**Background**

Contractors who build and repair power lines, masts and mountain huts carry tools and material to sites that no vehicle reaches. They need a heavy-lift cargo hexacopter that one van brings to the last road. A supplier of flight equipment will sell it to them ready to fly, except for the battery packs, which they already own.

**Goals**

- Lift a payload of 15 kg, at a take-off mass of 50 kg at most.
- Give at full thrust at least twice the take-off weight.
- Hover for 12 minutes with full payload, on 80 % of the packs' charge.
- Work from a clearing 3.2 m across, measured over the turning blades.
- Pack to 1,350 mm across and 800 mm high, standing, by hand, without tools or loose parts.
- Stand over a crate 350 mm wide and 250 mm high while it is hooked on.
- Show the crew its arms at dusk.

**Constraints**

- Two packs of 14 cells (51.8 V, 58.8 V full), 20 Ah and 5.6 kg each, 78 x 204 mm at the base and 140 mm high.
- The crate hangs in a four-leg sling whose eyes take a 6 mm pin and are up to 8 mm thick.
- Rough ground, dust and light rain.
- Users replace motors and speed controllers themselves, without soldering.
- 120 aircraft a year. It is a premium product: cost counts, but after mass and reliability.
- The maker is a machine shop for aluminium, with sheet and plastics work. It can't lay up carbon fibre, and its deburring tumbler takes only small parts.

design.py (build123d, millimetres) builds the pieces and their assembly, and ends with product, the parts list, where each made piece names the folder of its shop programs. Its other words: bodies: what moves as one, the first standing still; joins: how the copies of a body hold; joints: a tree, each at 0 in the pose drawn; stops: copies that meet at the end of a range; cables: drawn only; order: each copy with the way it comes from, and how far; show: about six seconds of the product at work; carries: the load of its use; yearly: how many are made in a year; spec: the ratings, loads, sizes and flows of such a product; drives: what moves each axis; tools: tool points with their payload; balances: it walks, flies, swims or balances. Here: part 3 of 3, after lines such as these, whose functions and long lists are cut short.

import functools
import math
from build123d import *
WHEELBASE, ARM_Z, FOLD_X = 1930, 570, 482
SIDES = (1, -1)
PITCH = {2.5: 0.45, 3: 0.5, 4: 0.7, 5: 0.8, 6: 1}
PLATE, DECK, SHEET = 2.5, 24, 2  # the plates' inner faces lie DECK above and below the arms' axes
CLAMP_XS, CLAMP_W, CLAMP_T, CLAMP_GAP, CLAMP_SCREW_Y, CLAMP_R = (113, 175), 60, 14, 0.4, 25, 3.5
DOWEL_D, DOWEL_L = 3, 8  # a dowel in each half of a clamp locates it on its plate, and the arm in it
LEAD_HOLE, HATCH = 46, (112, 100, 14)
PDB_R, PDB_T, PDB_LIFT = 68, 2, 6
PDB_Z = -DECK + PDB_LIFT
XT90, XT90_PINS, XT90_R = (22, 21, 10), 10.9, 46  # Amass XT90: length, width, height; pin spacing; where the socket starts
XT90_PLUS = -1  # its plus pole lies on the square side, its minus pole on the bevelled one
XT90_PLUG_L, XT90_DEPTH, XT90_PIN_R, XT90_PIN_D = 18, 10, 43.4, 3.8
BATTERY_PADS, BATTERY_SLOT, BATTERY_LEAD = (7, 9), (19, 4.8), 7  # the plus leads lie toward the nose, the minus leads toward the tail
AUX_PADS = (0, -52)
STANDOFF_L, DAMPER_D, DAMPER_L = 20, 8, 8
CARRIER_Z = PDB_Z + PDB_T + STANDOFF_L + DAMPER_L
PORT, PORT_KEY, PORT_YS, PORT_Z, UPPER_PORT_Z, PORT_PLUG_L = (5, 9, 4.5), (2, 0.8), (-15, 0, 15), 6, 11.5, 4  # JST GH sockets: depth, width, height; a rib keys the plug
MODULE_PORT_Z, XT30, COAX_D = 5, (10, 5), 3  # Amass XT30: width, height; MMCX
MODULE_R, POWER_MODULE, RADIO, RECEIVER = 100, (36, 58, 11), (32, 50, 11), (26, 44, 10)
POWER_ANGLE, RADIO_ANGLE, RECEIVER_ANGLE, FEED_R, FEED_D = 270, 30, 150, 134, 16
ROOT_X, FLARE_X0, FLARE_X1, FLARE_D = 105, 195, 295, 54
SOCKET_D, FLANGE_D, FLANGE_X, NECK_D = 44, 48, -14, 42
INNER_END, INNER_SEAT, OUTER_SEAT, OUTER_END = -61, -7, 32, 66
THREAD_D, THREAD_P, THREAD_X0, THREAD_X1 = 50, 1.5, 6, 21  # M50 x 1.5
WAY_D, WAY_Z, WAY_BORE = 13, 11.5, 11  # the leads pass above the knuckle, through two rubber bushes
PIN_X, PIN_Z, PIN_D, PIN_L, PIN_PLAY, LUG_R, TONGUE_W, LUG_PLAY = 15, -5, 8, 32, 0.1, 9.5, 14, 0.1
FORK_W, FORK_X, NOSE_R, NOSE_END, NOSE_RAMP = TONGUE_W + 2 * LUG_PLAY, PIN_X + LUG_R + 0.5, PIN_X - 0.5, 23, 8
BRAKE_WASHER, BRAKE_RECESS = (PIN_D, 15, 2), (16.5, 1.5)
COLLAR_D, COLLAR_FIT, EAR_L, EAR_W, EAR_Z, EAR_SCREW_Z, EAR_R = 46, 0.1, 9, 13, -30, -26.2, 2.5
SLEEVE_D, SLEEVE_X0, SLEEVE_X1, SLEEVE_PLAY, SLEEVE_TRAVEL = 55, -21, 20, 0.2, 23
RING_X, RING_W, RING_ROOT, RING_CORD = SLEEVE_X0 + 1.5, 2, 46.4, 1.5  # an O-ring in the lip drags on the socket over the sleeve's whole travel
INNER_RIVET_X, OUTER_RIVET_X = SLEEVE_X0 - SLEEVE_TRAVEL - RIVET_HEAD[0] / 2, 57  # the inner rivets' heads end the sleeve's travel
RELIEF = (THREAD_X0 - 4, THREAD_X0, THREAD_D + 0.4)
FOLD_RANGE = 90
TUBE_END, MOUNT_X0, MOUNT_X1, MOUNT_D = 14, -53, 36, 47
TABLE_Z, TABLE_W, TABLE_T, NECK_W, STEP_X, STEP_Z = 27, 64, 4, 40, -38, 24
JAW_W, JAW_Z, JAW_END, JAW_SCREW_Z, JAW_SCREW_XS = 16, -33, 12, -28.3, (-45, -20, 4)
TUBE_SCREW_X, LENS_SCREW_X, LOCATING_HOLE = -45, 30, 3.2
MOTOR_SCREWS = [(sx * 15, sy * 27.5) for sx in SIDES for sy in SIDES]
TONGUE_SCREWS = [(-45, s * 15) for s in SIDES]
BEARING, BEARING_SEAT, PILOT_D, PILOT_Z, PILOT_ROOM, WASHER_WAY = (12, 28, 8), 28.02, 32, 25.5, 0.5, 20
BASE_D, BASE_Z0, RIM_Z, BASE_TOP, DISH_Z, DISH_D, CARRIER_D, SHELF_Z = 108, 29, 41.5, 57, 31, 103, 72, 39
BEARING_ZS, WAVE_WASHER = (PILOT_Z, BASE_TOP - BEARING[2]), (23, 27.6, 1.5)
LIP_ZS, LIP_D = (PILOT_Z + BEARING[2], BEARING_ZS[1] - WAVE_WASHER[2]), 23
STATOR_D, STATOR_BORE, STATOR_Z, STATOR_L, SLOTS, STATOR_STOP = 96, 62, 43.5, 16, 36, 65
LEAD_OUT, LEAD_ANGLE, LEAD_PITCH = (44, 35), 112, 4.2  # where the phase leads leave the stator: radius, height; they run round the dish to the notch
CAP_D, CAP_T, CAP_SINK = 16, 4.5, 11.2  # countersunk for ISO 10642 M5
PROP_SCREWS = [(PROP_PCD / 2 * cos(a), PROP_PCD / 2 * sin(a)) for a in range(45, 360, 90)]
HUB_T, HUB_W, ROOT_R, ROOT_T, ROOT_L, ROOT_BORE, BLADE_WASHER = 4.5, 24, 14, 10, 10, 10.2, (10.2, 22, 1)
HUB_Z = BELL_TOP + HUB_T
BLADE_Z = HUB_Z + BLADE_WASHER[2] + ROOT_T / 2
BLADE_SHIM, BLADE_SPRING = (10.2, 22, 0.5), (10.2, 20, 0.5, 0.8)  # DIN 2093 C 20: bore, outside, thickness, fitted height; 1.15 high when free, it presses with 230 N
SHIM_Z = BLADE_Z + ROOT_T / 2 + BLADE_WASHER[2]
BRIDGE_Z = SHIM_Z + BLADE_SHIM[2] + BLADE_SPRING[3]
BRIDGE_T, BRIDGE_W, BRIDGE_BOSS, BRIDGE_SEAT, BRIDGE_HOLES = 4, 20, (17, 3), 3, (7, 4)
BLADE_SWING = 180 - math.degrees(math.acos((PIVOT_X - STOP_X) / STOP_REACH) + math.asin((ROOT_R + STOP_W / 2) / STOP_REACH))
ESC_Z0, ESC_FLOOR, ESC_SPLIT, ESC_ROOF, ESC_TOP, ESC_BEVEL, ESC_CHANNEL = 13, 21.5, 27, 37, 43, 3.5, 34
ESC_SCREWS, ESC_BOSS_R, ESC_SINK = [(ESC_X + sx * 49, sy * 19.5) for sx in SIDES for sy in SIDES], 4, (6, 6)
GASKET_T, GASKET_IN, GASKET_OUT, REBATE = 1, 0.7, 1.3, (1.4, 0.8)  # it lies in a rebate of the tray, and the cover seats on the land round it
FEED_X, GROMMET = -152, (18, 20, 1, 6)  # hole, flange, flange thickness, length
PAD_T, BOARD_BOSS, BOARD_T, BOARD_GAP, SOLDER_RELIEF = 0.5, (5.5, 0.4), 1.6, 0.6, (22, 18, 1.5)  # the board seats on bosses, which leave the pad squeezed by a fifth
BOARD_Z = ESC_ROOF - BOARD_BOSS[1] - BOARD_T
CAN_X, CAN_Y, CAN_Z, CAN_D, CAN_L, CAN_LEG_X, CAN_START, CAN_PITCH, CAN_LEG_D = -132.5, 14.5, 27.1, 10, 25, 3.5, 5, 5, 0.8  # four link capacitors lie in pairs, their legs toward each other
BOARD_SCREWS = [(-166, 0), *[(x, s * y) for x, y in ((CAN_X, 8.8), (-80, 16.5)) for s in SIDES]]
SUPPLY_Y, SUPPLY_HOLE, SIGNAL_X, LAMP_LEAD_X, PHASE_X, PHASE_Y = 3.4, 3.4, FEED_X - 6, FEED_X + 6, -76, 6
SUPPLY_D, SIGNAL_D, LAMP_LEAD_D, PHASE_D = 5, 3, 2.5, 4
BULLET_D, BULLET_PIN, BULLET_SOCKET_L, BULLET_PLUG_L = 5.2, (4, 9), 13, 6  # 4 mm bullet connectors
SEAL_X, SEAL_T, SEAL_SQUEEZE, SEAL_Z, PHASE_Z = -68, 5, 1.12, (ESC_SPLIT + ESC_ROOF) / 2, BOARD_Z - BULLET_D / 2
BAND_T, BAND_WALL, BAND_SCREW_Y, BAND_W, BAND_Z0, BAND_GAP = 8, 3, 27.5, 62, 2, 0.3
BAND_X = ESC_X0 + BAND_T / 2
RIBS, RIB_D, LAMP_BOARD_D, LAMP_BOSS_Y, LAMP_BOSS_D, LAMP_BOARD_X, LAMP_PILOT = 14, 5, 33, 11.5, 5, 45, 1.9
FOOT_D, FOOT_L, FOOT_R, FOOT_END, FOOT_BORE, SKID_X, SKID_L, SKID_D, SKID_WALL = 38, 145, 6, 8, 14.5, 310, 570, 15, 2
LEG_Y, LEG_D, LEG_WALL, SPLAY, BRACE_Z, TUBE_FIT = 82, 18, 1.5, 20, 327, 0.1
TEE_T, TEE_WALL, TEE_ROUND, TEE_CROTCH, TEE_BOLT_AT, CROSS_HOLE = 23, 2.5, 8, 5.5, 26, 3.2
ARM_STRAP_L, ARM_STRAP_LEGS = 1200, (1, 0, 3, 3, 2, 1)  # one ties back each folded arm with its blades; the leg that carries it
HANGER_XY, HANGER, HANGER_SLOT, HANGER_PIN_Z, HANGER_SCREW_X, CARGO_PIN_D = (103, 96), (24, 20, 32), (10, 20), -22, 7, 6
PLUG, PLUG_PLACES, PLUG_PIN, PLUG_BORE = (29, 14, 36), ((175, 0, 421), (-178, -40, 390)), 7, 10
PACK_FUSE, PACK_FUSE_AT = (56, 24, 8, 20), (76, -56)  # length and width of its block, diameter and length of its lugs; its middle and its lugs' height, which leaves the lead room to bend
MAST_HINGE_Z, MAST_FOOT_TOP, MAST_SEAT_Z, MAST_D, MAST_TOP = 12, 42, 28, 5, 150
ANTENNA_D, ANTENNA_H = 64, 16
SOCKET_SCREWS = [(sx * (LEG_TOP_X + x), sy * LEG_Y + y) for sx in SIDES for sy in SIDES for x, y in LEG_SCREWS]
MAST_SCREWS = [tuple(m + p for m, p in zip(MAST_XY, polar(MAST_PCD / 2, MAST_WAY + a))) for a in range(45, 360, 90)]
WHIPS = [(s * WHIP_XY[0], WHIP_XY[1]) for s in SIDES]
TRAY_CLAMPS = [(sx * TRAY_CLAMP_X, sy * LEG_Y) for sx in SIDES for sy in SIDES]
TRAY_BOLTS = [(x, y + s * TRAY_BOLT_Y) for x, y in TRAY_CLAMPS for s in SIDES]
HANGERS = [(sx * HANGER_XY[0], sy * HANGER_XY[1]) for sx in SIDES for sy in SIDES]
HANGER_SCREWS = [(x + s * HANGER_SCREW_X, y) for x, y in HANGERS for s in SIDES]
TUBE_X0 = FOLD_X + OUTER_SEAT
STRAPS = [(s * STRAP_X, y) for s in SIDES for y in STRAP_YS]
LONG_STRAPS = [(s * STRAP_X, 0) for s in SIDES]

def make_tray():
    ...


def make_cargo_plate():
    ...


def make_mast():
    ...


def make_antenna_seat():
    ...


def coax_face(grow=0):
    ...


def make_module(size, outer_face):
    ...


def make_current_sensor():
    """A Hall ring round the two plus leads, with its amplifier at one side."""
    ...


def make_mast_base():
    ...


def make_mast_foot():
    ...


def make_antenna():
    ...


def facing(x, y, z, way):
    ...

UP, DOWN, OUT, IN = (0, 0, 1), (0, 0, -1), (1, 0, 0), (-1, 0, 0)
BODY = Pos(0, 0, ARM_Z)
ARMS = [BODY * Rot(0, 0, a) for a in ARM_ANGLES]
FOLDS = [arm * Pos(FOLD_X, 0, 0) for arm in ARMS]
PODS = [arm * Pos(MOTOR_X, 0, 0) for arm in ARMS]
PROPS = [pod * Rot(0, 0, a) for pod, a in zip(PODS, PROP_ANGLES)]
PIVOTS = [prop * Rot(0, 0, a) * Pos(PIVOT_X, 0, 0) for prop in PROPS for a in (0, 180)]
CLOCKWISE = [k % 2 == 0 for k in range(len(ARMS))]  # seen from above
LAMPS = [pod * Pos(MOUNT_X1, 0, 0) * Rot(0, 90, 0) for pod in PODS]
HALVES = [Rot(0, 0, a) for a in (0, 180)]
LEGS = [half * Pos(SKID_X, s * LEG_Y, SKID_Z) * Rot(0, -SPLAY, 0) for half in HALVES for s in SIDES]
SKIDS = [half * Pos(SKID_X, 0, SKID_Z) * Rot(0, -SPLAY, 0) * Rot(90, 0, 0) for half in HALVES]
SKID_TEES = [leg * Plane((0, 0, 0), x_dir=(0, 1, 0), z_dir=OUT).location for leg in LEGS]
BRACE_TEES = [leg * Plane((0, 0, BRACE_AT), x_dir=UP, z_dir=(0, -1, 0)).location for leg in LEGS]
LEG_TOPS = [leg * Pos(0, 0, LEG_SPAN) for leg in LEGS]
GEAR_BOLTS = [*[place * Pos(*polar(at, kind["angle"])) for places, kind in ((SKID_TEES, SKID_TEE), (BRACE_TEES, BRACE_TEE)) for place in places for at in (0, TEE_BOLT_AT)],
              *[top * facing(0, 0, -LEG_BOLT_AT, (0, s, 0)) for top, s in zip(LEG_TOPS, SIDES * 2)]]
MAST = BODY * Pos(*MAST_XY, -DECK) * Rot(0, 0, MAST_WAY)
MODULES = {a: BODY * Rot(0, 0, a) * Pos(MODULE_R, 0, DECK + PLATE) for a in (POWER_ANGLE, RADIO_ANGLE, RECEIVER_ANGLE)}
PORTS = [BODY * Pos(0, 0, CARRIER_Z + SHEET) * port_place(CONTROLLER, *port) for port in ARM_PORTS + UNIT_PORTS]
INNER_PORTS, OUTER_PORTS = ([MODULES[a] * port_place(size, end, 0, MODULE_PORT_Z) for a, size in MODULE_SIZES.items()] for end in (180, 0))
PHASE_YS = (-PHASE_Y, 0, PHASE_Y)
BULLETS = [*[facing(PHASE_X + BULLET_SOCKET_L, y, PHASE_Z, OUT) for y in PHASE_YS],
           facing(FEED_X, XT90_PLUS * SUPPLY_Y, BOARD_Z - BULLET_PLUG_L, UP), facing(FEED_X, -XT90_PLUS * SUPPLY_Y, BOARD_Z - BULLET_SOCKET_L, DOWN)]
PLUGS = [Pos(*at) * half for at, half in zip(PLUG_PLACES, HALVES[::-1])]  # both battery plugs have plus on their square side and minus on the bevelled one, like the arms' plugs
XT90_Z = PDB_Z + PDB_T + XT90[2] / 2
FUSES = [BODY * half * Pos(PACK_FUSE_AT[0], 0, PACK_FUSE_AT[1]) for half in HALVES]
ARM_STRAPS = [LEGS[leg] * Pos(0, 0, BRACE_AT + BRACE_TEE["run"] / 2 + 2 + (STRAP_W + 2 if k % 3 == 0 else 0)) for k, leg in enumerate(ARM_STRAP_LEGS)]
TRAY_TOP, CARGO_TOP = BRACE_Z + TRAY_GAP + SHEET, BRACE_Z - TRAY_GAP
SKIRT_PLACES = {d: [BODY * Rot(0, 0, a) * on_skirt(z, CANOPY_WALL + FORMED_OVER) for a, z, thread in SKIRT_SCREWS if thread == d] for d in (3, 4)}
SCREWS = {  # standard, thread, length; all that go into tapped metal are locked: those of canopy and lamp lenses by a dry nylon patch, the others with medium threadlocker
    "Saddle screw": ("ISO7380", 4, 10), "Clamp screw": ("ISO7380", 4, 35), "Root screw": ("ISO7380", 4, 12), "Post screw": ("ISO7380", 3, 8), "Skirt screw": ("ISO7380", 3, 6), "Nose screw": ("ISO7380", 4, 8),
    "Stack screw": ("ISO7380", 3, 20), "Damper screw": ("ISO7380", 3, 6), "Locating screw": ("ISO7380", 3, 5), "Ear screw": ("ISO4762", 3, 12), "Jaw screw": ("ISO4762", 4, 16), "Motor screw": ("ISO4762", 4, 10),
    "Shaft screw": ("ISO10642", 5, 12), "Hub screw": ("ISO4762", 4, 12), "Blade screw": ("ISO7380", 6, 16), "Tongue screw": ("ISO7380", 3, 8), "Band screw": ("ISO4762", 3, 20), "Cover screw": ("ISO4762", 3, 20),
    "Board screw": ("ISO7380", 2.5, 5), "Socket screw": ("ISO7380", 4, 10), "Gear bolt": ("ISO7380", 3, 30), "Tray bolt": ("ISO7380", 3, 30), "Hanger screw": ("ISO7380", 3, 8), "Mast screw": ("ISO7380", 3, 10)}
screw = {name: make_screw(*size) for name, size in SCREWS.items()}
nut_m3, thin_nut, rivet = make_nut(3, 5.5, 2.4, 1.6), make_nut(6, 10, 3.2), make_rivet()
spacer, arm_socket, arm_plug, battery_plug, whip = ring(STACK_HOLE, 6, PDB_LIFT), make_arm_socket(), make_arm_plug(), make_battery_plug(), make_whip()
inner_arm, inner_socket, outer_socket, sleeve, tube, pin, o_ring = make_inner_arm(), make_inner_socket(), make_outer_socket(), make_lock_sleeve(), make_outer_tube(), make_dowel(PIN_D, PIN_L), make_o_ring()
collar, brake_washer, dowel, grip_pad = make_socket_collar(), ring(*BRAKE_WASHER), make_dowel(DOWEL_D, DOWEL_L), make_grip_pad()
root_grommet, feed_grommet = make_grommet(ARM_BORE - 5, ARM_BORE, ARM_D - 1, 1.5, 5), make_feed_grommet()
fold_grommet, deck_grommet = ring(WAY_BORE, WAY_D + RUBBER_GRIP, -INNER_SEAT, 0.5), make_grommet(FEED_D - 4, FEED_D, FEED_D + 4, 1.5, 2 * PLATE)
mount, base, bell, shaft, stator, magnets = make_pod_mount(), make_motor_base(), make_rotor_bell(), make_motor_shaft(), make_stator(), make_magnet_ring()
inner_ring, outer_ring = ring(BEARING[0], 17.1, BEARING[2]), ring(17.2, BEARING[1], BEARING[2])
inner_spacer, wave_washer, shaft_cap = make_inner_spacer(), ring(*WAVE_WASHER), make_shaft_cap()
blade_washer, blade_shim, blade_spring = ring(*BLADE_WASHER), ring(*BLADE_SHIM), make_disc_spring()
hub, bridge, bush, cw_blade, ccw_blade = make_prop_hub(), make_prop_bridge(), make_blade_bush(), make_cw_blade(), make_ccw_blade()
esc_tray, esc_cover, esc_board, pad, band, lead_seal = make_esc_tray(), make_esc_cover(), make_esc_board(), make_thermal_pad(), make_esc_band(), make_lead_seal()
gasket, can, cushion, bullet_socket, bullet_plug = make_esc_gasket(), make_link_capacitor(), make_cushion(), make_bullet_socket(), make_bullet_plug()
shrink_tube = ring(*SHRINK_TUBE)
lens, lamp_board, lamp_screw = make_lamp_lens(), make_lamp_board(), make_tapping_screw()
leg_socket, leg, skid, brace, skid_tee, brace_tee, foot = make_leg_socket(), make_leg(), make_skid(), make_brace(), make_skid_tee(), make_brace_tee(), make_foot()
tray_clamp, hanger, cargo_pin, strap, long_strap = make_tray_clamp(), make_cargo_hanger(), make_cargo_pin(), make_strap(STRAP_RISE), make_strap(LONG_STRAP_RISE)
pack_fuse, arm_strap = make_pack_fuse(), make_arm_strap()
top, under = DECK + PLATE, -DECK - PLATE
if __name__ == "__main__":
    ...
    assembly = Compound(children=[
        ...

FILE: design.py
        MODULES[RADIO_ANGLE] * make_module(RADIO, coax_face()),  # Telemetry radio-1
        MODULES[RECEIVER_ANGLE] * make_module(RECEIVER, coax_face()),  # Receiver-1
        *[place * Pos(FEED_R - MODULE_R, 0, 0) * deck_grommet for place in MODULES.values()],  # Deck grommet
        BODY * Pos(0, -BATTERY_PADS[1], under) * make_current_sensor(),  # Current sensor-1
        *[place * battery_plug for place in PLUGS],  # Battery plug
        *[place * pack_fuse for place in FUSES],  # Pack fuse
        *[BODY * Pos(*at, under) * whip for at in WHIPS],  # Whip antenna
        *[BODY * Pos(*at, -DECK) * thin_nut for at in WHIPS],  # Whip nut
        MAST * make_mast_base(),  # Mast base-1
        MAST * make_mast_foot(),  # Mast foot-1
        MAST * Pos(0, 0, MAST_SEAT_Z) * make_mast(),  # Mast-1
        MAST * Pos(0, 0, MAST_TOP) * make_antenna_seat(),  # Antenna seat-1
        MAST * Pos(0, 0, MAST_TOP) * make_antenna(),  # Satellite antenna-1
        *[BODY * Pos(*at, PLATE - DECK) * screw["Mast screw"] for at in MAST_SCREWS],  # Mast screw
        *[BODY * facing(*at, under, DOWN) * nut_m3 for at in MAST_SCREWS],  # Mast nut
        *[arm * Pos(ROOT_X, 0, 0) * inner_arm for arm in ARMS],  # Inner arm
        *[arm * facing(ROOT_X, 0, 0, IN) * root_grommet for arm in ARMS],  # Root grommet
        *[fold * inner_socket for fold in FOLDS],  # Inner socket
        *[fold * outer_socket for fold in FOLDS],  # Outer socket
        *[fold * sleeve for fold in FOLDS],  # Lock sleeve
        *[fold * facing(PIN_X, -PIN_L / 2, PIN_Z, (0, 1, 0)) * pin for fold in FOLDS],  # Hinge pin
        *[fold * facing(PIN_X, s * (TONGUE_W / 2 - BRAKE_RECESS[1]), PIN_Z, (0, s, 0)) * brake_washer for fold in FOLDS for s in SIDES],  # Brake washer
        *[fold * Pos(INNER_END + EAR_L / 2, 0, 0) * collar for fold in FOLDS],  # Socket collar
        *[fold * facing(RING_X + RING_W / 2, 0, 0, OUT) * o_ring for fold in FOLDS],  # Sleeve seal
        *[fold * facing(INNER_END + EAR_L / 2, -EAR_W / 2, EAR_SCREW_Z, (0, -1, 0)) * screw["Ear screw"] for fold in FOLDS],  # Ear screw
        *[fold * facing(x, 0, WAY_Z, OUT) * fold_grommet for fold in FOLDS for x in (FORK_X, INNER_SEAT)],  # Fold grommet
        *[fold * facing(x, s * SOCKET_D / 2, 0, (0, s, 0)) * rivet for fold in FOLDS for x in (INNER_RIVET_X, OUTER_RIVET_X) for s in SIDES],  # Tube rivet
        *[pod * facing(x, s * MOUNT_D / 2, 0, (0, s, 0)) * screw["Locating screw"] for pod in PODS for x in (TUBE_SCREW_X, LENS_SCREW_X) for s in SIDES],  # Locating screw
        *[arm * Pos(TUBE_X0, 0, 0) * tube for arm in ARMS],  # Outer tube
        *[pod * mount for pod in PODS],  # Pod mount
        *[pod * facing(x, -JAW_W / 2, JAW_SCREW_Z, (0, -1, 0)) * screw["Jaw screw"] for pod in PODS for x in JAW_SCREW_XS],  # Jaw screw
        *[pod * base for pod in PODS],  # Motor base
        *[pod * facing(*at, TABLE_Z - TABLE_T, DOWN) * screw["Motor screw"] for pod in PODS for at in MOTOR_SCREWS],  # Motor screw
        *[pod * stator for pod in PODS],  # Stator
        *[pod * Pos(0, 0, z) * outer_ring for pod in PODS for z in BEARING_ZS],  # Bearing outer ring
        *[prop * Pos(0, 0, z) * inner_ring for prop in PROPS for z in BEARING_ZS],  # Bearing inner ring
        *[pod * Pos(0, 0, LIP_ZS[1]) * wave_washer for pod in PODS],  # Wave washer
        *[prop * Pos(0, 0, BASE_TOP) * inner_spacer for prop in PROPS],  # Inner spacer
        *[prop * shaft for prop in PROPS],  # Motor shaft
        *[prop * Pos(0, 0, PILOT_Z - CAP_T) * shaft_cap for prop in PROPS],  # Shaft cap
        *[prop * facing(0, 0, PILOT_Z - CAP_T, DOWN) * screw["Shaft screw"] for prop in PROPS],  # Shaft screw
        *[prop * bell for prop in PROPS],  # Rotor bell
        *[prop * magnets for prop in PROPS],  # Magnet ring
        *[prop * hub for prop in PROPS],  # Prop hub
        *[prop * Pos(*at, HUB_Z) * screw["Hub screw"] for prop in PROPS for at in PROP_SCREWS],  # Hub screw
        *[pivot * bush for pivot in PIVOTS],  # Blade bush
        *[pivot * Pos(0, 0, z) * blade_washer for pivot in PIVOTS for z in (HUB_Z, BLADE_Z + ROOT_T / 2)],  # Blade washer
        *[pivot * Pos(0, 0, SHIM_Z) * blade_shim for pivot in PIVOTS],  # Blade shim
        *[pivot * Pos(0, 0, SHIM_Z + BLADE_SHIM[2]) * blade_spring for pivot in PIVOTS],  # Blade spring
        *[pivot * Pos(0, 0, BLADE_Z) * cw_blade for n, pivot in enumerate(PIVOTS) if CLOCKWISE[n // 2]],  # CW blade
        *[pivot * Pos(0, 0, BLADE_Z) * ccw_blade for n, pivot in enumerate(PIVOTS) if not CLOCKWISE[n // 2]],  # CCW blade
        *[prop * Pos(0, 0, BRIDGE_Z) * bridge for prop in PROPS],  # Prop bridge
        *[pivot * Pos(0, 0, BRIDGE_Z + BRIDGE_T + BRIDGE_BOSS[1]) * screw["Blade screw"] for pivot in PIVOTS],  # Blade screw
        *[pod * esc_tray for pod in PODS],  # ESC tray
        *[pod * esc_cover for pod in PODS],  # ESC cover
        *[pod * Pos(0, 0, BOARD_Z + BOARD_T) * Rot(180, 0, 0) * esc_board for pod in PODS],  # ESC board
        *[pod * Pos(0, 0, ESC_ROOF - PAD_T) * pad for pod in PODS],  # Thermal pad
        *[pod * Plane((SEAL_X, 0, SEAL_Z), x_dir=(0, 1, 0), z_dir=OUT).location * lead_seal for pod in PODS],  # Lead seal
        *[pod * Pos(0, 0, ESC_SPLIT - REBATE[1]) * gasket for pod in PODS],  # ESC gasket
        *[pod * Pos(CAN_X, s * CAN_Y, CAN_Z) * half * can for pod in PODS for s in SIDES for half in HALVES],  # Link capacitor
        *[pod * Pos(CAN_X, s * CAN_Y, ESC_FLOOR) * cushion for pod in PODS for s in SIDES],  # Capacitor cushion
        *[pod * place * bullet_socket for pod in PODS for place in BULLETS],  # Bullet socket
        *[pod * place * bullet_plug for pod in PODS for place in BULLETS],  # Bullet plug
        *[pod * place * shrink_tube for pod in PODS for place in BULLETS[:len(PHASE_YS)]],  # Shrink tube
        *[pod * Pos(BAND_X, 0, 0) * band for pod in PODS],  # ESC band
        *[pod * Pos(FEED_X, 0, ESC_FLOOR) * feed_grommet for pod in PODS],  # Feed grommet
        *[pod * Pos(*at, ESC_SPLIT) * screw["Tongue screw"] for pod in PODS for at in TONGUE_SCREWS],  # Tongue screw
        *[pod * facing(BAND_X, s * BAND_SCREW_Y, BAND_Z0, DOWN) * screw["Band screw"] for pod in PODS for s in SIDES],  # Band screw
        *[pod * Pos(*at, ESC_TOP - ESC_SINK[1]) * screw["Cover screw"] for pod in PODS for at in ESC_SCREWS],  # Cover screw
        *[pod * facing(*at, BOARD_Z, DOWN) * screw["Board screw"] for pod in PODS for at in BOARD_SCREWS],  # Board screw
        *[lamp * lens for lamp in LAMPS],  # Lamp lens
        *[lamp * Pos(0, 0, LAMP_BOARD_X - MOUNT_X1 - BOARD_T) * lamp_board for lamp in LAMPS],  # Lamp board
        *[lamp * facing(0, s * LAMP_BOSS_Y, LAMP_BOARD_X - MOUNT_X1 - BOARD_T, DOWN) * lamp_screw for lamp in LAMPS for s in SIDES],  # Lamp screw
        *[place * leg_socket for place in LEG_TOPS],  # Leg socket
        *[BODY * Pos(*at, -DECK) * screw["Socket screw"] for at in SOCKET_SCREWS],  # Socket screw
        *[place * leg for place in LEGS],  # Leg
        *[place * skid for place in SKIDS],  # Skid
        *[Pos(0, s * LEG_Y, BRACE_Z) * Rot(0, 90, 0) * brace for s in SIDES],  # Brace
        *[place * skid_tee for place in SKID_TEES],  # Skid tee
        *[place * brace_tee for place in BRACE_TEES],  # Brace tee
        *[place * Pos(0, 0, TEE_T / 2) * screw["Gear bolt"] for place in GEAR_BOLTS],  # Gear bolt
        *[place * facing(0, 0, -TEE_T / 2, DOWN) * nut_m3 for place in GEAR_BOLTS],  # Gear nut
        *[place * facing(0, 0, s * (SKID_L / 2 + FOOT_END), (0, 0, -s)) * foot for place in SKIDS for s in SIDES],  # Foot
        Pos(0, 0, TRAY_TOP - SHEET) * make_tray(),  # Tray-1
        *[Pos(*at, TRAY_TOP) * grip_pad for at in LONG_STRAPS],  # Grip pad
        Pos(0, 0, CARGO_TOP - SHEET) * make_cargo_plate(),  # Cargo plate-1
        *[Pos(*at, BRACE_Z) * tray_clamp for at in TRAY_CLAMPS],  # Tray clamp

        *[Pos(*at, TRAY_TOP) * screw["Tray bolt"] for at in TRAY_BOLTS],  # Tray bolt
        *[facing(*at, CARGO_TOP - SHEET, DOWN) * nut_m3 for at in TRAY_BOLTS],  # Tray nut
        *[Pos(*at, CARGO_TOP - SHEET) * hanger for at in HANGERS],  # Cargo hanger
        *[Pos(*at, CARGO_TOP) * screw["Hanger screw"] for at in HANGER_SCREWS],  # Hanger screw
        *[facing(x + HANGER[0] / 2, y, CARGO_TOP - SHEET + HANGER_PIN_Z, OUT) * cargo_pin for x, y in HANGERS],  # Cargo pin
        *[Pos(*at, TRAY_TOP) * strap for at in STRAPS],  # Strap
        *[Pos(*at, TRAY_TOP) * long_strap for at in LONG_STRAPS],  # Long strap
        *[place * arm_strap for place in ARM_STRAPS],  # Arm strap
    ])


# ---------------------------------------------------------------- the product
SIX = range(len(ARMS))


def at(place, x=0, y=0, z=0):
    return [round(v, 3) for v in (place * Pos(x, y, z)).position]


def way(place, x, y, z):
    return [round(v, 6) for v in ((place * Pos(x, y, z)).position - place.position).normalized()]


def copies(name, count, k=0):
    """The k-th set of that many copies."""
    return [f"{name}-{k * count + n + 1}" for n in range(count)]


def one(name, k=0):
    return f"{name}-{k + 1}"


def kit(k, **counts):
    return [copy for name, count in counts.items() for copy in copies(name.replace("_", " "), count, k)]


def blades(k):
    return copies("CW blade" if CLOCKWISE[k] else "CCW blade", 2, k // 2)


def thread(d, start, end, male=False, pitch=None):
    return {"male": male, "d": d, "pitch": pitch or PITCH[d], "from": list(start), "to": list(end)}


BLACK, CARBON, SILVER, NYLON = "#1c1c1f anodised aluminium", "#2b2b2e anodised aluminium", "anodised aluminium", "#3a3937 plastic"
AL, STRONG_AL = "aluminium 6061-T6", "aluminium 7075-T6"
MADE = {
    "Canopy": ("ABS", "#e9e8f6 plastic"), "Bottom plate": (AL, CARBON), "Top plate": (AL, CARBON), "Root saddle": (AL, BLACK), "Root cap": (AL, BLACK), "Edge post": (AL, BLACK),
    "Distribution board": ("FR4", "green plastic"), "Controller plate": (AL, CARBON), "Inner arm": (AL, CARBON), "Inner socket": (STRONG_AL, BLACK), "Outer socket": (STRONG_AL, BLACK), "Lock sleeve": (STRONG_AL, BLACK),
    "Outer tube": (AL, CARBON), "Pod mount": (AL, BLACK), "Motor base": (AL, BLACK), "Rotor bell": (AL, BLACK), "Motor shaft": ("stainless steel 420", "stainless steel"), "Inner spacer": ("stainless steel 303", "stainless steel"),
    "Socket collar": (STRONG_AL, BLACK), "Prop hub": (AL, BLACK), "Prop bridge": (AL, BLACK), "Blade bush": ("stainless steel 303", "stainless steel"), "CW blade": ("PA6-GF30", NYLON), "CCW blade": ("PA6-GF30", NYLON),
    "ESC tray": (AL, BLACK), "ESC cover": (AL, BLACK), "ESC board": ("FR4", "green plastic"), "Thermal pad": ("silicone", "grey rubber"), "ESC band": (AL, BLACK), "Lamp lens": ("PC", "clear"),
    "Lamp board": ("FR4", "white plastic"), "Leg socket": (AL, BLACK), "Leg": (STRONG_AL, CARBON), "Skid": (STRONG_AL, CARBON), "Brace": (STRONG_AL, CARBON), "Skid tee": (AL, BLACK), "Brace tee": (AL, BLACK),
    "Foot": ("foam", "#303134 rubber"), "Tray": (AL, CARBON), "Cargo plate": (AL, CARBON), "Tray clamp": (AL, BLACK), "Cargo hanger": (AL, SILVER), "Mast": (STRONG_AL, SILVER), "Antenna seat": (AL, SILVER),
    "Shaft cap": (STRONG_AL, SILVER), "Lead seal": ("silicone", "black rubber"), "ESC gasket": ("silicone", "black rubber"), "Grip pad": ("silicone", "#202022 rubber")}
MOTOR, MAST_MOUNT, XT90_PAIR = "frameless outrunner motor 9616, 36 slots 42 poles, 100 rpm/V, 52 V 80 A peak", "folding antenna mount with lock collar", "Amass XT90"
BOUGHT = {
    "Stator": {"bought": MOTOR, "material": "copper", "finish": "copper", "grams": 430},
    "Magnet ring": {"bought": MOTOR, "material": "steel", "finish": "steel", "grams": 110},
    "Bearing outer ring": {"bought": "BEARING 6001"}, "Bearing inner ring": {"bought": "BEARING 6001"},  # the sealed kind, 2RS
    "Blade washer": {"bought": "PTFE washer 10 x 22 x 1", "material": "PTFE", "finish": "black plastic", "grams": 0.6},
    "Hinge pin": {"bought": f"hardened stainless dowel pin ISO 8734 C, {PIN_D} x {PIN_L}", "material": "stainless steel 420", "finish": "stainless steel", "grams": 12.4},
    "Brake washer": {"bought": "polyurethane friction washer 8 x 15 x 2, 80 Shore A", "material": "TPU", "finish": "black rubber", "grams": 0.3},
    "Root dowel": {"bought": f"ISO2338 {DOWEL_D}x{DOWEL_L}"},
    "Wave washer": {"bought": "wave spring washer 23 x 27.6 for a 6001 bearing, 2.5 free, 50 N at 1.5", "material": "spring steel", "finish": "steel", "grams": 0.5},
    "Blade shim": {"bought": "stainless shim washer DIN 988, 10 x 22 x 0.5", "material": "stainless steel 304", "finish": "blackened steel", "grams": 1.2},
    "Blade spring": {"bought": "disc spring washer DIN 2093 C, 20 x 10.2 x 0.5, 1.15 free, 230 N at 0.8", "material": "stainless spring steel 301", "finish": "blackened steel", "grams": 0.9},
    "Link capacitor": {"bought": "low-impedance electrolytic capacitor 270 uF 80 V, 10 x 25, 105 C", "material": "aluminium", "finish": "#22304f plastic", "grams": 3.2},
    "Capacitor cushion": {"bought": "self-adhesive silicone foam strip 58 x 6 x 1", "material": "foam", "finish": "black rubber", "grams": 0.1},
    "Bullet socket": {"bought": "gold-plated bullet connector 4 mm, socket, 75 A", "material": "brass", "finish": "brass", "grams": 1.2},
    "Bullet plug": {"bought": "gold-plated bullet connector 4 mm, plug, 75 A", "material": "brass", "finish": "brass", "grams": 1.3},
    "Shrink tube": {"bought": "thin-wall polyolefin heat-shrink tube 6 / 3, 125 C", "material": "polyolefin", "finish": "black plastic", "grams": 0.05},
    "Sleeve seal": {"bought": f"ORING {SOCKET_D}x{RING_CORD}"},
    "Tube rivet": {"bought": "blind rivet ISO 15983, 4 x 8, stainless", "material": "stainless steel 304", "finish": "stainless steel", "grams": 1.2, "set": True},
    "Fold grommet": {"bought": "rubber cable bush 13 x 11 x 7", "material": "rubber EPDM", "finish": "black rubber", "grams": 0.4},
    "Deck grommet": {"bought": "rubber grommet 16 x 12", "material": "rubber EPDM", "finish": "black rubber", "grams": 1},
    "Root grommet": {"bought": "rubber edge bush for a 37 mm bore", "material": "rubber EPDM", "finish": "black rubber", "grams": 2},
    "Lead gland": {"bought": "rubber cable grommet 46, four holes of 7", "material": "rubber EPDM", "finish": "black rubber", "grams": 11},
    "Feed grommet": {"bought": "slit rubber cable grommet 18, four holes", "material": "rubber EPDM", "finish": "black rubber", "grams": 1.7},
    "Lamp screw": {"bought": "TAPPING 2.2x6.5"}, "Whip nut": {"bought": "ISO4035 M6"},
    **{name: {"bought": "ISO10511 M3"} for name in ("Mast nut", "Gear nut", "Tray nut")},
    "Board spacer": {"bought": "nylon spacer 3.2 x 6 x 6", "material": "PA6", "finish": "white plastic", "grams": 0.2},
    "Standoff": {"bought": "nylon hexagon standoff M3 x 20", "material": "PA6", "finish": "white plastic", "grams": 0.5, "threads": [thread(3, (0, 0, 0), (0, 0, STANDOFF_L))]},
    "Damper": {"bought": "vibration damper 8 x 8 with M3 stud and nut", "material": "steel", "finish": "black rubber", "grams": 1.5,
               "threads": [thread(3, (0, 0, 0), (0, 0, -6), True), thread(3, (0, 0, DAMPER_L), (0, 0, DAMPER_L - 5))]},
    "Flight controller": {"bought": "flight controller with triple IMU and barometer, 5 V 3 W", "material": "aluminium", "finish": "#8d97a5 paint", "grams": 90},
    "Signal plug": {"bought": "JST GH 6-pole plug", "material": "PA6", "finish": "white plastic", "grams": 0.3},
    "Power plug": {"bought": "Amass XT30U cable plug, 15 A", "material": "PA6", "finish": "yellow plastic", "grams": 1},
    "Coax plug": {"bought": "MMCX coaxial plug", "material": "brass", "finish": "brass", "grams": 0.6},
    "Arm socket": {"bought": XT90_PAIR + "H-F socket, shrouded, 45 A, 90 A for a minute", "material": "PA6", "finish": "yellow plastic", "grams": 9},  # on two copper stubs through the board
    "Arm plug": {"bought": XT90_PAIR + "H-M cable plug, 45 A, 90 A for a minute", "material": "PA6", "finish": "yellow plastic", "grams": 8},
    "Battery plug": {"bought": "anti-spark battery plug, two 10 mm poles, 180 A, 300 A peak", "material": "PA6", "finish": "#f0a81e plastic", "grams": 36},
    "Power module": {"bought": "power module, 60 V in, 5 V 3 A and 12 V 2 A out", "material": "aluminium", "finish": "#8d97a5 paint", "grams": 45},
    "Telemetry radio": {"bought": "telemetry radio 915 MHz, 5 V 1 W", "material": "ABS", "finish": "black plastic", "grams": 28},
    "Receiver": {"bought": "control receiver 2.4 GHz, 5 V 0.5 W", "material": "ABS", "finish": "black plastic", "grams": 14},
    "Current sensor": {"bought": "Hall current sensor 600 A, 5 V", "material": "ABS", "finish": "black plastic", "grams": 20},
    "Whip antenna": {"bought": "whip antenna with M6 bulkhead stud", "material": "ABS", "finish": "black plastic", "grams": 16, "threads": [thread(6, (0, 0, 0), (0, 0, 8), True)]},
    "Satellite antenna": {"bought": "GNSS receiver with compass, 5 V 0.5 W", "material": "ABS", "finish": "#f1ece2 plastic", "grams": 45},
    "Mast base": {"bought": MAST_MOUNT, "material": "aluminium", "finish": BLACK, "grams": 8}, "Mast foot": {"bought": MAST_MOUNT, "material": "aluminium", "finish": BLACK, "grams": 7},
    "Cargo pin": {"bought": "ball lock pin 6 x 25, red grip", "material": "stainless steel 304", "finish": "#c8463c paint", "grams": 12},
    "Strap": {"bought": "hook-and-loop battery strap 20 x 600", "material": "fabric", "finish": "#17181b fabric", "grams": 13},
    "Long strap": {"bought": "hook-and-loop battery strap 20 x 700", "material": "fabric", "finish": "#17181b fabric", "grams": 15},
    "Arm strap": {"bought": "hook-and-loop cinch strap 20 x 1200, with an eye", "material": "fabric", "finish": "#17181b fabric", "grams": 26},
    "Pack fuse": {"bought": "class T fuse 200 A, 125 V DC, 20 kA, in an insulating block with two bolted lugs", "material": "PA6", "finish": "black plastic", "grams": 140}}
BRIGHT_SCREWS = ("Blade screw", "Locating screw", "Skirt screw", "Gear bolt", "Shaft screw")
pieces = {name: {"folder": name.lower().replace(" ", "_"), "material": material, "finish": finish} for name, (material, finish) in MADE.items()} | BOUGHT
pieces |= {name: {"bought": f"{standard} M{d}x{length}", "finish": "stainless steel" if name in BRIGHT_SCREWS else "blackened steel"} for name, (standard, d, length) in SCREWS.items()}
pieces["Outer socket"]["threads"] = [thread(THREAD_D, (THREAD_X0, 0, 0), (THREAD_X1, 0, 0), True, THREAD_P)]
pieces["Lock sleeve"]["threads"] = [thread(THREAD_D, (SLEEVE_X1, 0, 0), (RELIEF[1], 0, 0), False, THREAD_P)]

bodies = {"frame": ["Bottom plate-1"], "mast": ["Mast foot-1", "Mast-1", "Antenna seat-1", "Satellite antenna-1"]}
joints, joins, stops, drives = [], [], [], []
SLEEVE_TURNS = SLEEVE_TRAVEL / THREAD_P * 360
for k, (fold, pod) in enumerate(zip(FOLDS, PODS)):
    arm, sleeve, rotor, rivets = f"arm {k + 1}", f"sleeve {k + 1}", f"rotor {k + 1}", copies("Tube rivet", 4, k)
    bodies[arm] = [*kit(k, Outer_socket=1, Hinge_pin=1, Outer_tube=1, Pod_mount=1, Jaw_screw=3, Motor_base=1, Motor_screw=4, Stator=1, Bearing_outer_ring=2, Wave_washer=1, ESC_tray=1, ESC_cover=1, ESC_board=1,
                        ESC_gasket=1, Link_capacitor=4, Capacitor_cushion=2, Bullet_socket=5, Bullet_plug=5, Thermal_pad=1, ESC_band=1, Feed_grommet=1, Tongue_screw=2, Band_screw=2, Cover_screw=4, Board_screw=5,
                        Lamp_lens=1, Lamp_board=1, Lamp_screw=2, Lead_seal=1, Shrink_tube=3, Locating_screw=4), one("Fold grommet", 2 * k), *rivets[2:]]
    bodies[sleeve] = kit(k, Lock_sleeve=1, Sleeve_seal=1)
    bodies[rotor] = kit(k, Rotor_bell=1, Magnet_ring=1, Motor_shaft=1, Bearing_inner_ring=2, Inner_spacer=1, Shaft_cap=1, Shaft_screw=1, Prop_hub=1, Hub_screw=4, Blade_bush=2, Blade_washer=4, Blade_shim=2,
                        Blade_spring=2, Prop_bridge=1, Blade_screw=2)
    joints += [{"name": f"fold {k + 1}", "type": "hinge", "on": "frame", "moves": arm, "at": at(fold, PIN_X, 0, PIN_Z), "axis": way(fold, 0, 1, 0), "range": [0, FOLD_RANGE], "after": {sleeve: SLEEVE_TURNS},
                "holds_by": [one("Lock sleeve", k), one("Outer socket", k)]},
               {"name": sleeve, "type": "screw", "on": "frame", "moves": sleeve, "at": at(fold), "axis": way(fold, *IN), "pitch": THREAD_P, "range": [0, SLEEVE_TURNS],
                "comes_out": True},  # it leaves its thread after nine turns, and stays captive on the inner socket
               {"name": rotor, "type": "hinge", "on": arm, "moves": rotor, "at": at(pod, z=STATOR_Z), "axis": list(DOWN if CLOCKWISE[k] else UP)}]
    stops += [{"joint": f"fold {k + 1}", "at": end, "between": [one("Outer socket", k), one("Inner socket", k)]} for end in (0, FOLD_RANGE)]
    stops += [{"joint": sleeve, "at": end, "between": [one("Lock sleeve", k), other]} for end, other in ((0, one("Inner socket", k)), (SLEEVE_TURNS, rivets[0]))]
    drives.append({"joint": rotor, "by": [one("Stator", k), one("Magnet ring", k)], "rated": 3.4, "peak": 7.6, "speed": 3840 * 6, "brake": False})  # direct drive: 0.095 N m per ampere
    for n, name in enumerate(blades(k)):
        swing = f"blade {k + 1}{'ab'[n]}"
        bodies[swing] = [name]
        joints.append({"name": swing, "type": "hinge", "on": rotor, "moves": swing, "at": at(PIVOTS[2 * k + n], z=BLADE_Z), "axis": list(UP), "range": [-BLADE_SWING, BLADE_SWING],
                       "holds_by": [one("Blade washer", 4 * k + 2 * n + 1), name]})
        joins.append([one("Blade bush", 2 * k + n), one("Prop hub", k), "press"])
    joins += [[one(a, k), one(b, k), how] for a, b, how in (
        ("Inner socket", "Inner arm", "glue"), ("Socket collar", "Inner socket", "clamp"), ("Hinge pin", "Outer socket", "press"), ("Outer tube", "Outer socket", "glue"), ("Pod mount", "Outer tube", "clamp"), ("ESC band", "Outer tube", "clamp"),
        ("Stator", "Motor base", "glue"), ("Magnet ring", "Rotor bell", "glue"), ("Motor shaft", "Rotor bell", "press"), ("Root grommet", "Inner arm", "press"), ("Feed grommet", "ESC tray", "press"),
        ("ESC cover", "Lead seal", "clamp"), ("Inner spacer", "Motor shaft", "glue"))]
    sockets, plugs = copies("Bullet socket", 5, k), copies("Bullet plug", 5, k)
    joins += [[name, one(seat, k), "glue"] for part, seat in (("Bearing outer ring", "Motor base"), ("Capacitor cushion", "ESC tray")) for name in copies(part, 2, k)]
    joins += [[name, one("Motor shaft", k), "press"] for name in copies("Bearing inner ring", 2, k)]  # the journal is ground to k5
    joins += [[name, one("ESC board", k), "solder"] for name in [*copies("Link capacitor", 4, k), *sockets[:3], plugs[3], sockets[4]]]
    joins += [[plug, socket, "press"] for plug, socket in zip(plugs, sockets)]  # held by the plug's sprung fingers
    joins += [[name, plug, "press"] for name, plug in zip(copies("Shrink tube", 3, k), plugs)]  # shrunk on
    joins += [[one("Root dowel", 12 * n + j), one(half, j), "press"] for n, half in enumerate(("Root saddle", "Root cap")) for j in (2 * k, 2 * k + 1)]
    joins += [[name, one(socket, k), "press"] for name, socket in zip(copies("Fold grommet", 2, k), ("Outer socket", "Inner socket"))]
    joins += [[name, one("Inner arm" if n < 2 else "Outer tube", k), "stake"] for n, name in enumerate(rivets)]  # upset inside the tube by their own mandrels
    joins += [[one("Arm socket", k), "Distribution board-1", "solder"]]
    joins += [[one("Arm plug", k), one("Arm socket", k), "press"]]
MODULE_NAMES = ["Power module-1", "Telemetry radio-1", "Receiver-1"]
OUTER_PLUGS = ["Power plug-1", *copies("Coax plug", 2)]
joins += [[plug, unit, "press"] for plug, unit in zip(copies("Signal plug", 14) + OUTER_PLUGS, ["Flight controller-1"] * 11 + MODULE_NAMES * 2)]  # held by sprung contacts and by a latch, which aren't drawn
joints.append({"name": "mast", "type": "hinge", "on": "frame", "moves": "mast", "at": at(MAST, z=MAST_HINGE_Z), "axis": way(MAST, 0, 1, 0), "range": [0, 90], "holds_by": ["Mast foot-1", "Mast base-1"]})
joins += [["Mast-1", "Mast foot-1", "glue"], ["Antenna seat-1", "Mast-1", "glue"], ["Lead gland-1", "Bottom plate-1", "press"], *[[name, "Top plate-1", "press"] for name in copies("Deck grommet", 3)],
          *[[one("Foot", n), one("Skid", n // 2), "press"] for n in range(4)], *[[one("Tray clamp", n), one("Brace", n % 2), "clamp"] for n in range(4)]]
joins += [["Satellite antenna-1", "Antenna seat-1", "glue"], ["Flight controller-1", "Controller plate-1", "glue"], ["Current sensor-1", "Bottom plate-1", "glue"],
          *[[name, "Top plate-1", "glue"] for name in MODULE_NAMES]]  # these stand on foam tape and can be peeled off
joins += [[one("Cargo pin", n), one("Cargo hanger", n), "snap"] for n in range(4)]  # the load lies across the pin, in the hanger's two bores; two balls keep it in until its button is pressed
joins += [[name, "Tray-1", "tie"] for name in copies("Strap", 4) + copies("Long strap", 2)]  # threaded through two slots and closed by hook and loop
joins += [[name, "Tray-1", "glue"] for name in copies("Grip pad", 2)]
joins += [[name, one("Leg", leg), "tie"] for name, leg in zip(copies("Arm strap", 6), ARM_STRAP_LEGS)]  # drawn tight through its own eye, so it stays on the leg when it is opened
joins += [[name, "Bottom plate-1", "glue"] for name in copies("Pack fuse", 2)]  # on acrylic foam tape


# Order of assembly. Each arm's leads are drawn through before its speed controller is shut, and get their XT90 plug then; cables have no steps here
# Each finished bell is balanced to grade 6.3 with putty in its fan cells, and blades are paired to 10 g mm of static moment; putty and weighing aren't drawn
# The distribution board is varnished when its sockets and leads are soldered, with the sockets' contacts masked
# The upper bearing is pressed on by its inner ring while the shaft's head lies on the anvil. Its outer ring then slides into the base as the shaft is pressed into the lower bearing,
#   whose inner ring stands on a hollow anvil: no press force passes through the balls.
# A motor comes off with four screws and three bullets; a speed controller with four screws, five bullets and two small plugs. No lead is cut or unsoldered.
def put(names, come=UP, travel=40, **more):
    return {"put": [names] if isinstance(names, str) else list(names), "from": list(come), "travel": travel, **more}


def first(name):
    return {"put": [name]}


def arm_steps(k):
    arm = ARMS[k]
    out, back, left, right = (way(arm, *v) for v in (OUT, IN, (0, 1, 0), (0, -1, 0)))
    n = lambda name: one(name, k)
    bearing = lambda j: [one("Bearing outer ring", 2 * k + j), one("Bearing inner ring", 2 * k + j)]
    pair = lambda name, j: [put(one(name, 4 * k + 2 * j), left, 15), put(one(name, 4 * k + 2 * j + 1), right, 15)]
    sockets, plugs = copies("Bullet socket", 5, k), copies("Bullet plug", 5, k)
    return [
        {"group": f"bell {k + 1}", "steps": [first(n("Rotor bell")), put(n("Magnet ring"), DOWN, 30), put(n("Motor shaft"), UP, 60), put(n("Inner spacer"), DOWN, 45), put(bearing(1), DOWN)]},
        {"group": f"motor {k + 1}", "steps": [first(n("Motor base")), put(bearing(0), DOWN), put(n("Wave washer")), put(n("Stator")),
                                              put(f"@bell {k + 1}", UP, 60), put(n("Shaft cap"), DOWN, 15), put(n("Shaft screw"), DOWN, 20)]},
        {"group": f"esc board {k + 1}", "steps": [first(n("ESC board")), put([*sockets[:3], plugs[3], sockets[4]], DOWN, 20), put(copies("Link capacitor", 4, k), DOWN, 20), put(n("Lead seal"), out, 15)]},
        {"group": f"esc {k + 1}", "steps": [first(n("ESC cover")), put(n("Thermal pad"), DOWN, 20), put(f"@esc board {k + 1}", DOWN, 20), put(copies("Board screw", 5, k), DOWN, 20),
                                            put([sockets[3], plugs[4]], DOWN, 15)]},
        *[{"group": f"phase {k + 1}{phase}", "steps": [first(plug), put(name, out, 15)]} for phase, plug, name in zip("uvw", plugs, copies("Shrink tube", 3, k))],
        {"group": f"lock {k + 1}", "steps": [first(n("Lock sleeve")), put(n("Sleeve seal"), back, 15)]},
        {"group": f"lamp {k + 1}", "steps": [first(n("Lamp lens")), put(n("Lamp board"), back, 30), put(copies("Lamp screw", 2, k), back, 35)]},
        {"group": f"hub {k + 1}", "steps": [first(n("Prop hub")), put(copies("Blade bush", 2, k), DOWN, 30)]},
        {"group": f"arm {k + 1}", "steps": [
            first(n("Inner socket")), put(one("Fold grommet", 2 * k + 1), back, 65), put(one("Brake washer", 2 * k), left, 15), put(one("Brake washer", 2 * k + 1), right, 15), put(n("Outer socket"), out, 30),
            put(n("Hinge pin"), left, 50), put(one("Fold grommet", 2 * k), out, 50), put(f"@lock {k + 1}", back, 90), put(n("Socket collar"), back, 15), put(n("Outer tube"), out, 50), *pair("Tube rivet", 1),
            put(n("Inner arm"), back, 65), put(n("Ear screw"), right, 20), *pair("Tube rivet", 0), put(n("Root grommet"), back, 15), put(n("Pod mount"), out, 80), *pair("Locating screw", 0), put(copies("Jaw screw", 3, k), right, 25),
            put(n("ESC tray")), put(copies("Tongue screw", 2, k)), put(n("ESC band"), DOWN, 50), put(copies("Band screw", 2, k), DOWN, 50), put(n("Feed grommet")),
            put(copies("Capacitor cushion", 2, k)), put(n("ESC gasket")), put(f"@esc {k + 1}"), put(copies("Cover screw", 4, k)), *[put(f"@phase {k + 1}{phase}", out, 15) for phase in "uvw"],
            put(f"@motor {k + 1}"), put(copies("Motor screw", 4, k), DOWN, 70), put(f"@lamp {k + 1}", out, 30), *pair("Locating screw", 1)]}]


def prop_steps(k):
    washers = copies("Blade washer", 4, k)
    return [put(f"@hub {k + 1}"), put(copies("Hub screw", 4, k)), put(washers[::2]), put(blades(k)), put(washers[1::2]),
            put(copies("Blade shim", 2, k)), put(copies("Blade spring", 2, k)), put(one("Prop bridge", k)), put(copies("Blade screw", 2, k))]


def gear_bolt(n):
    return [put(one("Gear bolt", n), way(GEAR_BOLTS[n], *UP), 35), put(one("Gear nut", n), way(GEAR_BOLTS[n], *DOWN), 12)]


gear = [first("Cargo plate-1"), put(copies("Cargo hanger", 4), DOWN), put(copies("Hanger screw", 8)), put(copies("Cargo pin", 4), OUT), put(copies("Tray clamp", 4)), put(copies("Brace", 2), OUT, 380),
        put("Tray-1"), put(copies("Tray bolt", 8)), put(copies("Tray nut", 8), DOWN, 15), put(copies("Grip pad", 2))]
for n, leg in enumerate(LEGS):
    gear += [put(one("Brace tee", n), way(HALVES[n // 2], *OUT), 30), *gear_bolt(9 + 2 * n), put(one("Leg", n), way(leg, *DOWN), 270), *gear_bolt(8 + 2 * n),
             *[put(one("Arm strap", k), way(leg, *UP), 210) for k in sorted(SIX, key=lambda k: k % 3 == 0) if ARM_STRAP_LEGS[k] == n],  # wound up, the lower one first
             put(one("Leg socket", n), way(leg, *UP), 45), *gear_bolt(16 + n), put(one("Skid tee", n), way(leg, *DOWN), 45), *gear_bolt(1 + 2 * n)]
for n, skid in enumerate(SKIDS):
    gear += [put(one("Skid", n), way(skid, *UP), 420), *gear_bolt(4 * n), *gear_bolt(4 * n + 2), *[put(one("Foot", 2 * n + j), way(skid, 0, 0, s), 150) for j, s in enumerate(SIDES)]]
gear.append({"put": copies("Strap", 4) + copies("Long strap", 2), "in_place": "threaded"})

order = [
    {"group": "gear", "steps": gear},
    {"group": "board", "steps": [first("Distribution board-1"), put(copies("Arm socket", 6))]},
    *[{"group": f"{half} {j + 1}", "steps": [first(one(f"Root {half}", j)), put(one("Root dowel", 12 * n + j), come, 15)]} for n, (half, come) in enumerate((("saddle", DOWN), ("cap", UP))) for j in range(12)],
    {"group": "deck", "steps": [
        first("Bottom plate-1"), *[put(f"@saddle {j + 1}") for j in range(12)], put(copies("Saddle screw", 24), DOWN, 20), put(copies("Edge post", 6)), put(copies("Post screw", 6), DOWN, 20), put(copies("Stack screw", 4), DOWN, 25),
        put(copies("Board spacer", 4)), put("Lead gland-1"), put("@board"), put(copies("Standoff", 4)), put("Current sensor-1", DOWN, 20), put(copies("Pack fuse", 2), DOWN, 20), put(copies("Whip antenna", 2), DOWN, 20), put(copies("Whip nut", 2)),
        put(["Mast base-1", "Mast foot-1"]), put(copies("Mast screw", 4), UP, 60), put(copies("Mast nut", 4), DOWN, 15)]},
    *[step for k in SIX for step in arm_steps(k)],
    first("@deck"), *[put(one("Arm plug", k), way(ARMS[k], *OUT), 12) for k in SIX],
    *[step for k in SIX for step in (put(f"@arm {k + 1}", UP, 60), put(copies("Root screw", 4, k), DOWN, 20))],  # each arm is screwed down before it is let go
    put("@gear", DOWN, 200), put(copies("Socket screw", 16), UP, 60), *[put(f"@cap {j + 1}") for j in range(12)],
    put(copies("Damper", 4)), put("Controller plate-1"), put(copies("Damper screw", 4)), put("Flight controller-1"), *[put(one("Signal plug", n), way(port, *OUT), 10) for n, port in enumerate(PORTS)],
    put("Top plate-1"), put(copies("Clamp screw", 24), UP, 45), put(copies("Post screw", 6, 1)), put(copies("Root screw", 24, 1), UP, 20), put(copies("Deck grommet", 3), UP, 15),
    put(MODULE_NAMES), *[put(plug, way(port, *OUT), 8) for plug, port in zip(copies("Signal plug", 14)[11:] + OUTER_PLUGS, INNER_PORTS + OUTER_PORTS)],
    put(copies("Battery plug", 2), (0, 1, 0), 20), put("Canopy-1", UP, 100),
    *[put(one(name, n), way(place, *UP), 15) for name, d in (("Skirt screw", 3), ("Nose screw", 4)) for n, place in enumerate(SKIRT_PLACES[d])],
    put("Mast-1"), put("Antenna seat-1"), put("Satellite antenna-1"), *[step for k in SIX for step in prop_steps(k)]]

# Supply and signals
# 51.8 V rail (58.8 V full), 120 A in hover, 330 A at full thrust and 410 A while all six rotors speed up: two 14-cell packs on the tray -> two anti-spark plugs -> 8 AWG leads, each plus lead through a 200 A fuse,
#   the plus pair through the current sensor -> distribution board.
#   Each arm, 20 A in hover and 68 A at most: XT90 socket and plug -> 10 AWG pair through tubes and fold -> two bullets -> ESC board, 80 A, with 1080 uF at its bridges -> three bullets
#   -> 12 AWG phase leads -> stator. The rotor's angle is read from the phases: no encoder, no brake.
#   Fused outlet of the distribution board, 3 A -> XT30 plug -> power module. The packs, which are not fitted, bring their own cell protection; behind the pack fuses the drives have none of their own, and each ESC limits its current by its shunts.
# 12 V rail, 0.6 A, from each ESC board's converter: its gate drivers, and the lamp board over a two-core lead. 3.3 V, 0.1 A, from its regulator: its processor and current amplifiers.
# 5 V rail, 3 A, from the power module: flight controller, and through it the satellite antenna, receiver, telemetry radio and current sensor, each on its own lead with a keyed plug.
#   Flight controller -> keyed plug -> signal lead (throttle pulse, speed pulse, signal ground) -> two opto-couplers on each ESC board, so no motor current can return by it.
#   Each radio -> coaxial plug and lead -> its whip antenna.
# Stop: the radio's disarm switch ends all six throttle signals, and pulling the two plugs isolates the drives; an aircraft of this kind has no contactor.
RED, DARK = "red rubber", "black rubber"


def cable(d, finish, *points):
    """Each point: body, place, position and direction in that place."""
    return {"d": d, "finish": finish, "through": [[body, at(place, *p), way(place, *v)] for body, place, p, v in points]}


def through_fold(arm, fold, y, lift):
    """A lead lies in waves on both sides of a fold: they give over 40 mm, and folding takes 31 at most."""
    waves = [(24, WAY_Z - 1.5), *[(70 + 45 * n, 8 if n % 2 else -12) for n in range(5)]]
    inner, outer = [(PIN_X - x, z) for x, z in waves[::-1]] + [(0, waves[0][1])], [(FORK_X, waves[0][1])] + [(PIN_X + x, z) for x, z in waves]
    return [(body, fold, (x, y, z + lift), OUT) for body, side in (("frame", inner), (arm, outer)) for x, z in side]


def plugged(port, inward=False):
    """The back of the plug in that socket."""
    return ("frame", port, (PORT_PLUG_L, 0, 0), IN if inward else OUT)


cables = []
for k, (root, fold, pod) in enumerate(zip(ARMS, FOLDS, PODS)):
    arm = f"arm {k + 1}"
    for s, finish in ((XT90_PLUS, RED), (-XT90_PLUS, DARK)):
        y = s * XT90_PINS / 2
        cables.append(cable(SUPPLY_D, finish, ("frame", root, (XT90_R + XT90[0] + XT90_PLUG_L, y, XT90_Z), OUT), ("frame", root, (CLAMP_XS[0], y, -7), OUT), *through_fold(arm, fold, s * 2.6, 0),
                            (arm, pod, (FEED_X - 24, s * SUPPLY_Y, -10), OUT), (arm, pod, (FEED_X, s * SUPPLY_Y, BOARD_Z - BULLET_SOCKET_L - BULLET_PLUG_L), UP)))
    cables.append(cable(SIGNAL_D, "grey rubber", plugged(PORTS[k]), ("frame", root, (74, 3, CARRIER_Z + SHEET + PORT_Z - 1), OUT), ("frame", root, (ROOT_X - 4, 6, 8), OUT), *through_fold(arm, fold, 0, 4.5),
                        (arm, pod, (SIGNAL_X - 16, 0, -2), OUT), (arm, pod, (SIGNAL_X, 0, 14), UP), (arm, pod, (SIGNAL_X, 0, BOARD_Z), UP)))
    cables.append(cable(LAMP_LEAD_D, DARK, (arm, pod, (LAMP_LEAD_X, 0, BOARD_Z), DOWN), (arm, pod, (LAMP_LEAD_X, 0, 14), DOWN), (arm, pod, (LAMP_LEAD_X + 14, 0, 0), OUT), (arm, pod, (LAMP_BOARD_X - BOARD_T, 0, 0), OUT)))
    for n, y in enumerate(PHASE_YS):
        round_dish = [(arm, pod * Rot(0, 0, a), (LEAD_OUT[0] + (n - 1) * LEAD_PITCH, 0, LEAD_OUT[1]), (0, -1, 0)) for a in (158, LEAD_ANGLE)]
        cables.append(cable(PHASE_D, DARK, (arm, pod, (PHASE_X + BULLET_SOCKET_L + BULLET_PLUG_L, y, PHASE_Z), (1, 0, 0.2)), *round_dish))
WORLD = Pos(0, 0, 0)
for s, (x, y, _), plug, fuse in zip(SIDES, PLUG_PLACES, PLUGS, FUSES):
    for pole, finish in ((-1, RED), (1, DARK)):
        pad = (s * BATTERY_PADS[0], pole * BATTERY_PADS[1])
        start, end = [("frame", BODY, (*pad, PDB_Z), DOWN), ("frame", BODY, (*pad, -36), DOWN)], ("frame", plug, (pole * PLUG_PIN, 0, PLUG[2] / 2), DOWN)
        if pole == -1:  # the plus lead goes through its fuse, and the minus lead passes under it
            inner, outer = [("frame", fuse, (side * (PACK_FUSE[0] / 2 + PACK_FUSE[3]), 0, 0), OUT) for side in (-1, 1)]
            cables += [cable(BATTERY_LEAD, finish, *start, inner), cable(BATTERY_LEAD, finish, outer, end)]
        else:
            cables.append(cable(BATTERY_LEAD, finish, *start, ("frame", BODY, (s * 45, pad[1] / 2 + y / 4, -75), (s, 0, 0)),
                                ("frame", WORLD, (x - s * 60, y + 4, ARM_Z - 77), (s, 0, -0.1)), end))
PULL = Pos(*PLUG_PLACES[0])
cables.append(cable(2.5, "white plastic", ("frame", PULL, (0, 0, -PLUG[2] / 2), DOWN), ("frame", PULL, (-6, -4, -75), DOWN), ("frame", PULL, (8, 6, -98), (1, 0.8, 0)), ("frame", PULL, (18, 14, -75), (-0.1, 0, 1)),
                    ("frame", PULL, (2, 0, -PLUG[2] / 2), (-0.3, -0.2, 1))))  # the pull cord of the right plug
for n, (angle, module) in enumerate(MODULES.items()):
    arch = [("frame", module, (HATCH[1] / 2 + 4 - MODULE_R, 0, MODULE_PORT_Z + 1), (-1, 0, -0.5))] if angle == POWER_ANGLE else []  # the controller's supply lead stands clear of the hatch's edge
    cables.append(cable(3, DARK, plugged(INNER_PORTS[n]), *arch, plugged(PORTS[len(ARMS) + n], True)))
    start = [plugged(OUTER_PORTS[n]), ("frame", module, (FEED_R - MODULE_R, 0, -6), DOWN)]
    if angle == POWER_ANGLE:
        cables.append(cable(3.5, RED, *start, ("frame", BODY, (0, -FEED_R + 16, 0), (0, 1, 0)), ("frame", BODY, (AUX_PADS[0], AUX_PADS[1] - 14, 0), (0, 1, 0)), ("frame", BODY, (*AUX_PADS, PDB_Z + PDB_T), DOWN)))
    else:
        cables.append(cable(2, DARK, *start, ("frame", BODY, (*WHIPS[n - 1], 8 - DECK - PLATE), DOWN)))
cables.append(cable(2.5, DARK, ("frame", BODY, (0, -BATTERY_PADS[1] - 27, -DECK - PLATE - 4), (0, -1, 0)), ("frame", BODY, (0, -66, -DECK - PLATE - 6), (0, -1, 0)), ("frame", BODY, (8, -84, -10), UP),
                    ("frame", BODY, (12, -62, 14), (0, 1, 0.3)), plugged(PORTS[-2], True)))
cables.append(cable(3, "#4a4a4c rubber", ("mast", MAST, (ANTENNA_D / 2 - 5, 8, MAST_TOP + 1), DOWN), ("mast", MAST, (22, 6, 90), (-0.3, -0.3, -1)), ("mast", MAST, (8, -18, 40), (-0.1, -0.3, -1)),
                    ("frame", MAST, (6, -24, -14), DOWN), ("frame", BODY, (110, 120, -46), (-1, -0.3, 0)), ("frame", BODY, (30, 100, -44), (-1, 0, 0.1)), ("frame", BODY, (0, 94, -16), UP),
                    ("frame", BODY, (0, 62, 14), (0, -1, 0.3)), plugged(PORTS[-1], True)))


def everywhere(joint, value):
    return {joint.format(k + 1): value for k in SIX}


def blades_back(angle):
    """Both blades of each propeller laid back along the arm, as they must be before neighbouring arms are folded."""
    return everywhere("blade {}a", angle) | everywhere("blade {}b", -angle)


product = {
    "name": "Folding cargo hexacopter, 1930 mm", "yearly": 120, "pieces": pieces, "bodies": bodies, "joins": joins, "joints": joints, "stops": stops, "drives": drives, "cables": cables, "order": order, "balances": True,
    "tools": [{"on": "Cargo plate-1", "at": [0, 0, CARGO_TOP - SHEET + HANGER_PIN_Z], "payload_kg": 15}],
    "carries": [{"on": copies("Cargo pin", 4), "newtons": 150}, {"on": ["Tray-1"], "newtons": 110}],
    "show": [{"light": True, "seconds": 0.3}, {"move": everywhere("rotor {}", 1800), "seconds": 2, "steady": True}, {"move": blades_back(80) | everywhere("sleeve {}", SLEEVE_TURNS), "seconds": 0.6},
             {"move": everywhere("fold {}", FOLD_RANGE) | {"mast": 90}, "seconds": 1}, {"move": everywhere("fold {}", 0) | {"mast": 0}, "seconds": 1},
             {"move": blades_back(0) | everywhere("sleeve {}", 0), "seconds": 0.6}, {"move": everywhere("rotor {}", 2880), "seconds": 1, "steady": True}],
    "spec": {"grams": 18000,
             "volts": 58.8, "watts": 17000,
             "loads": [{"on": one("Motor base", k), "newtons": 216, "way": list(UP)} for k in SIX]}}
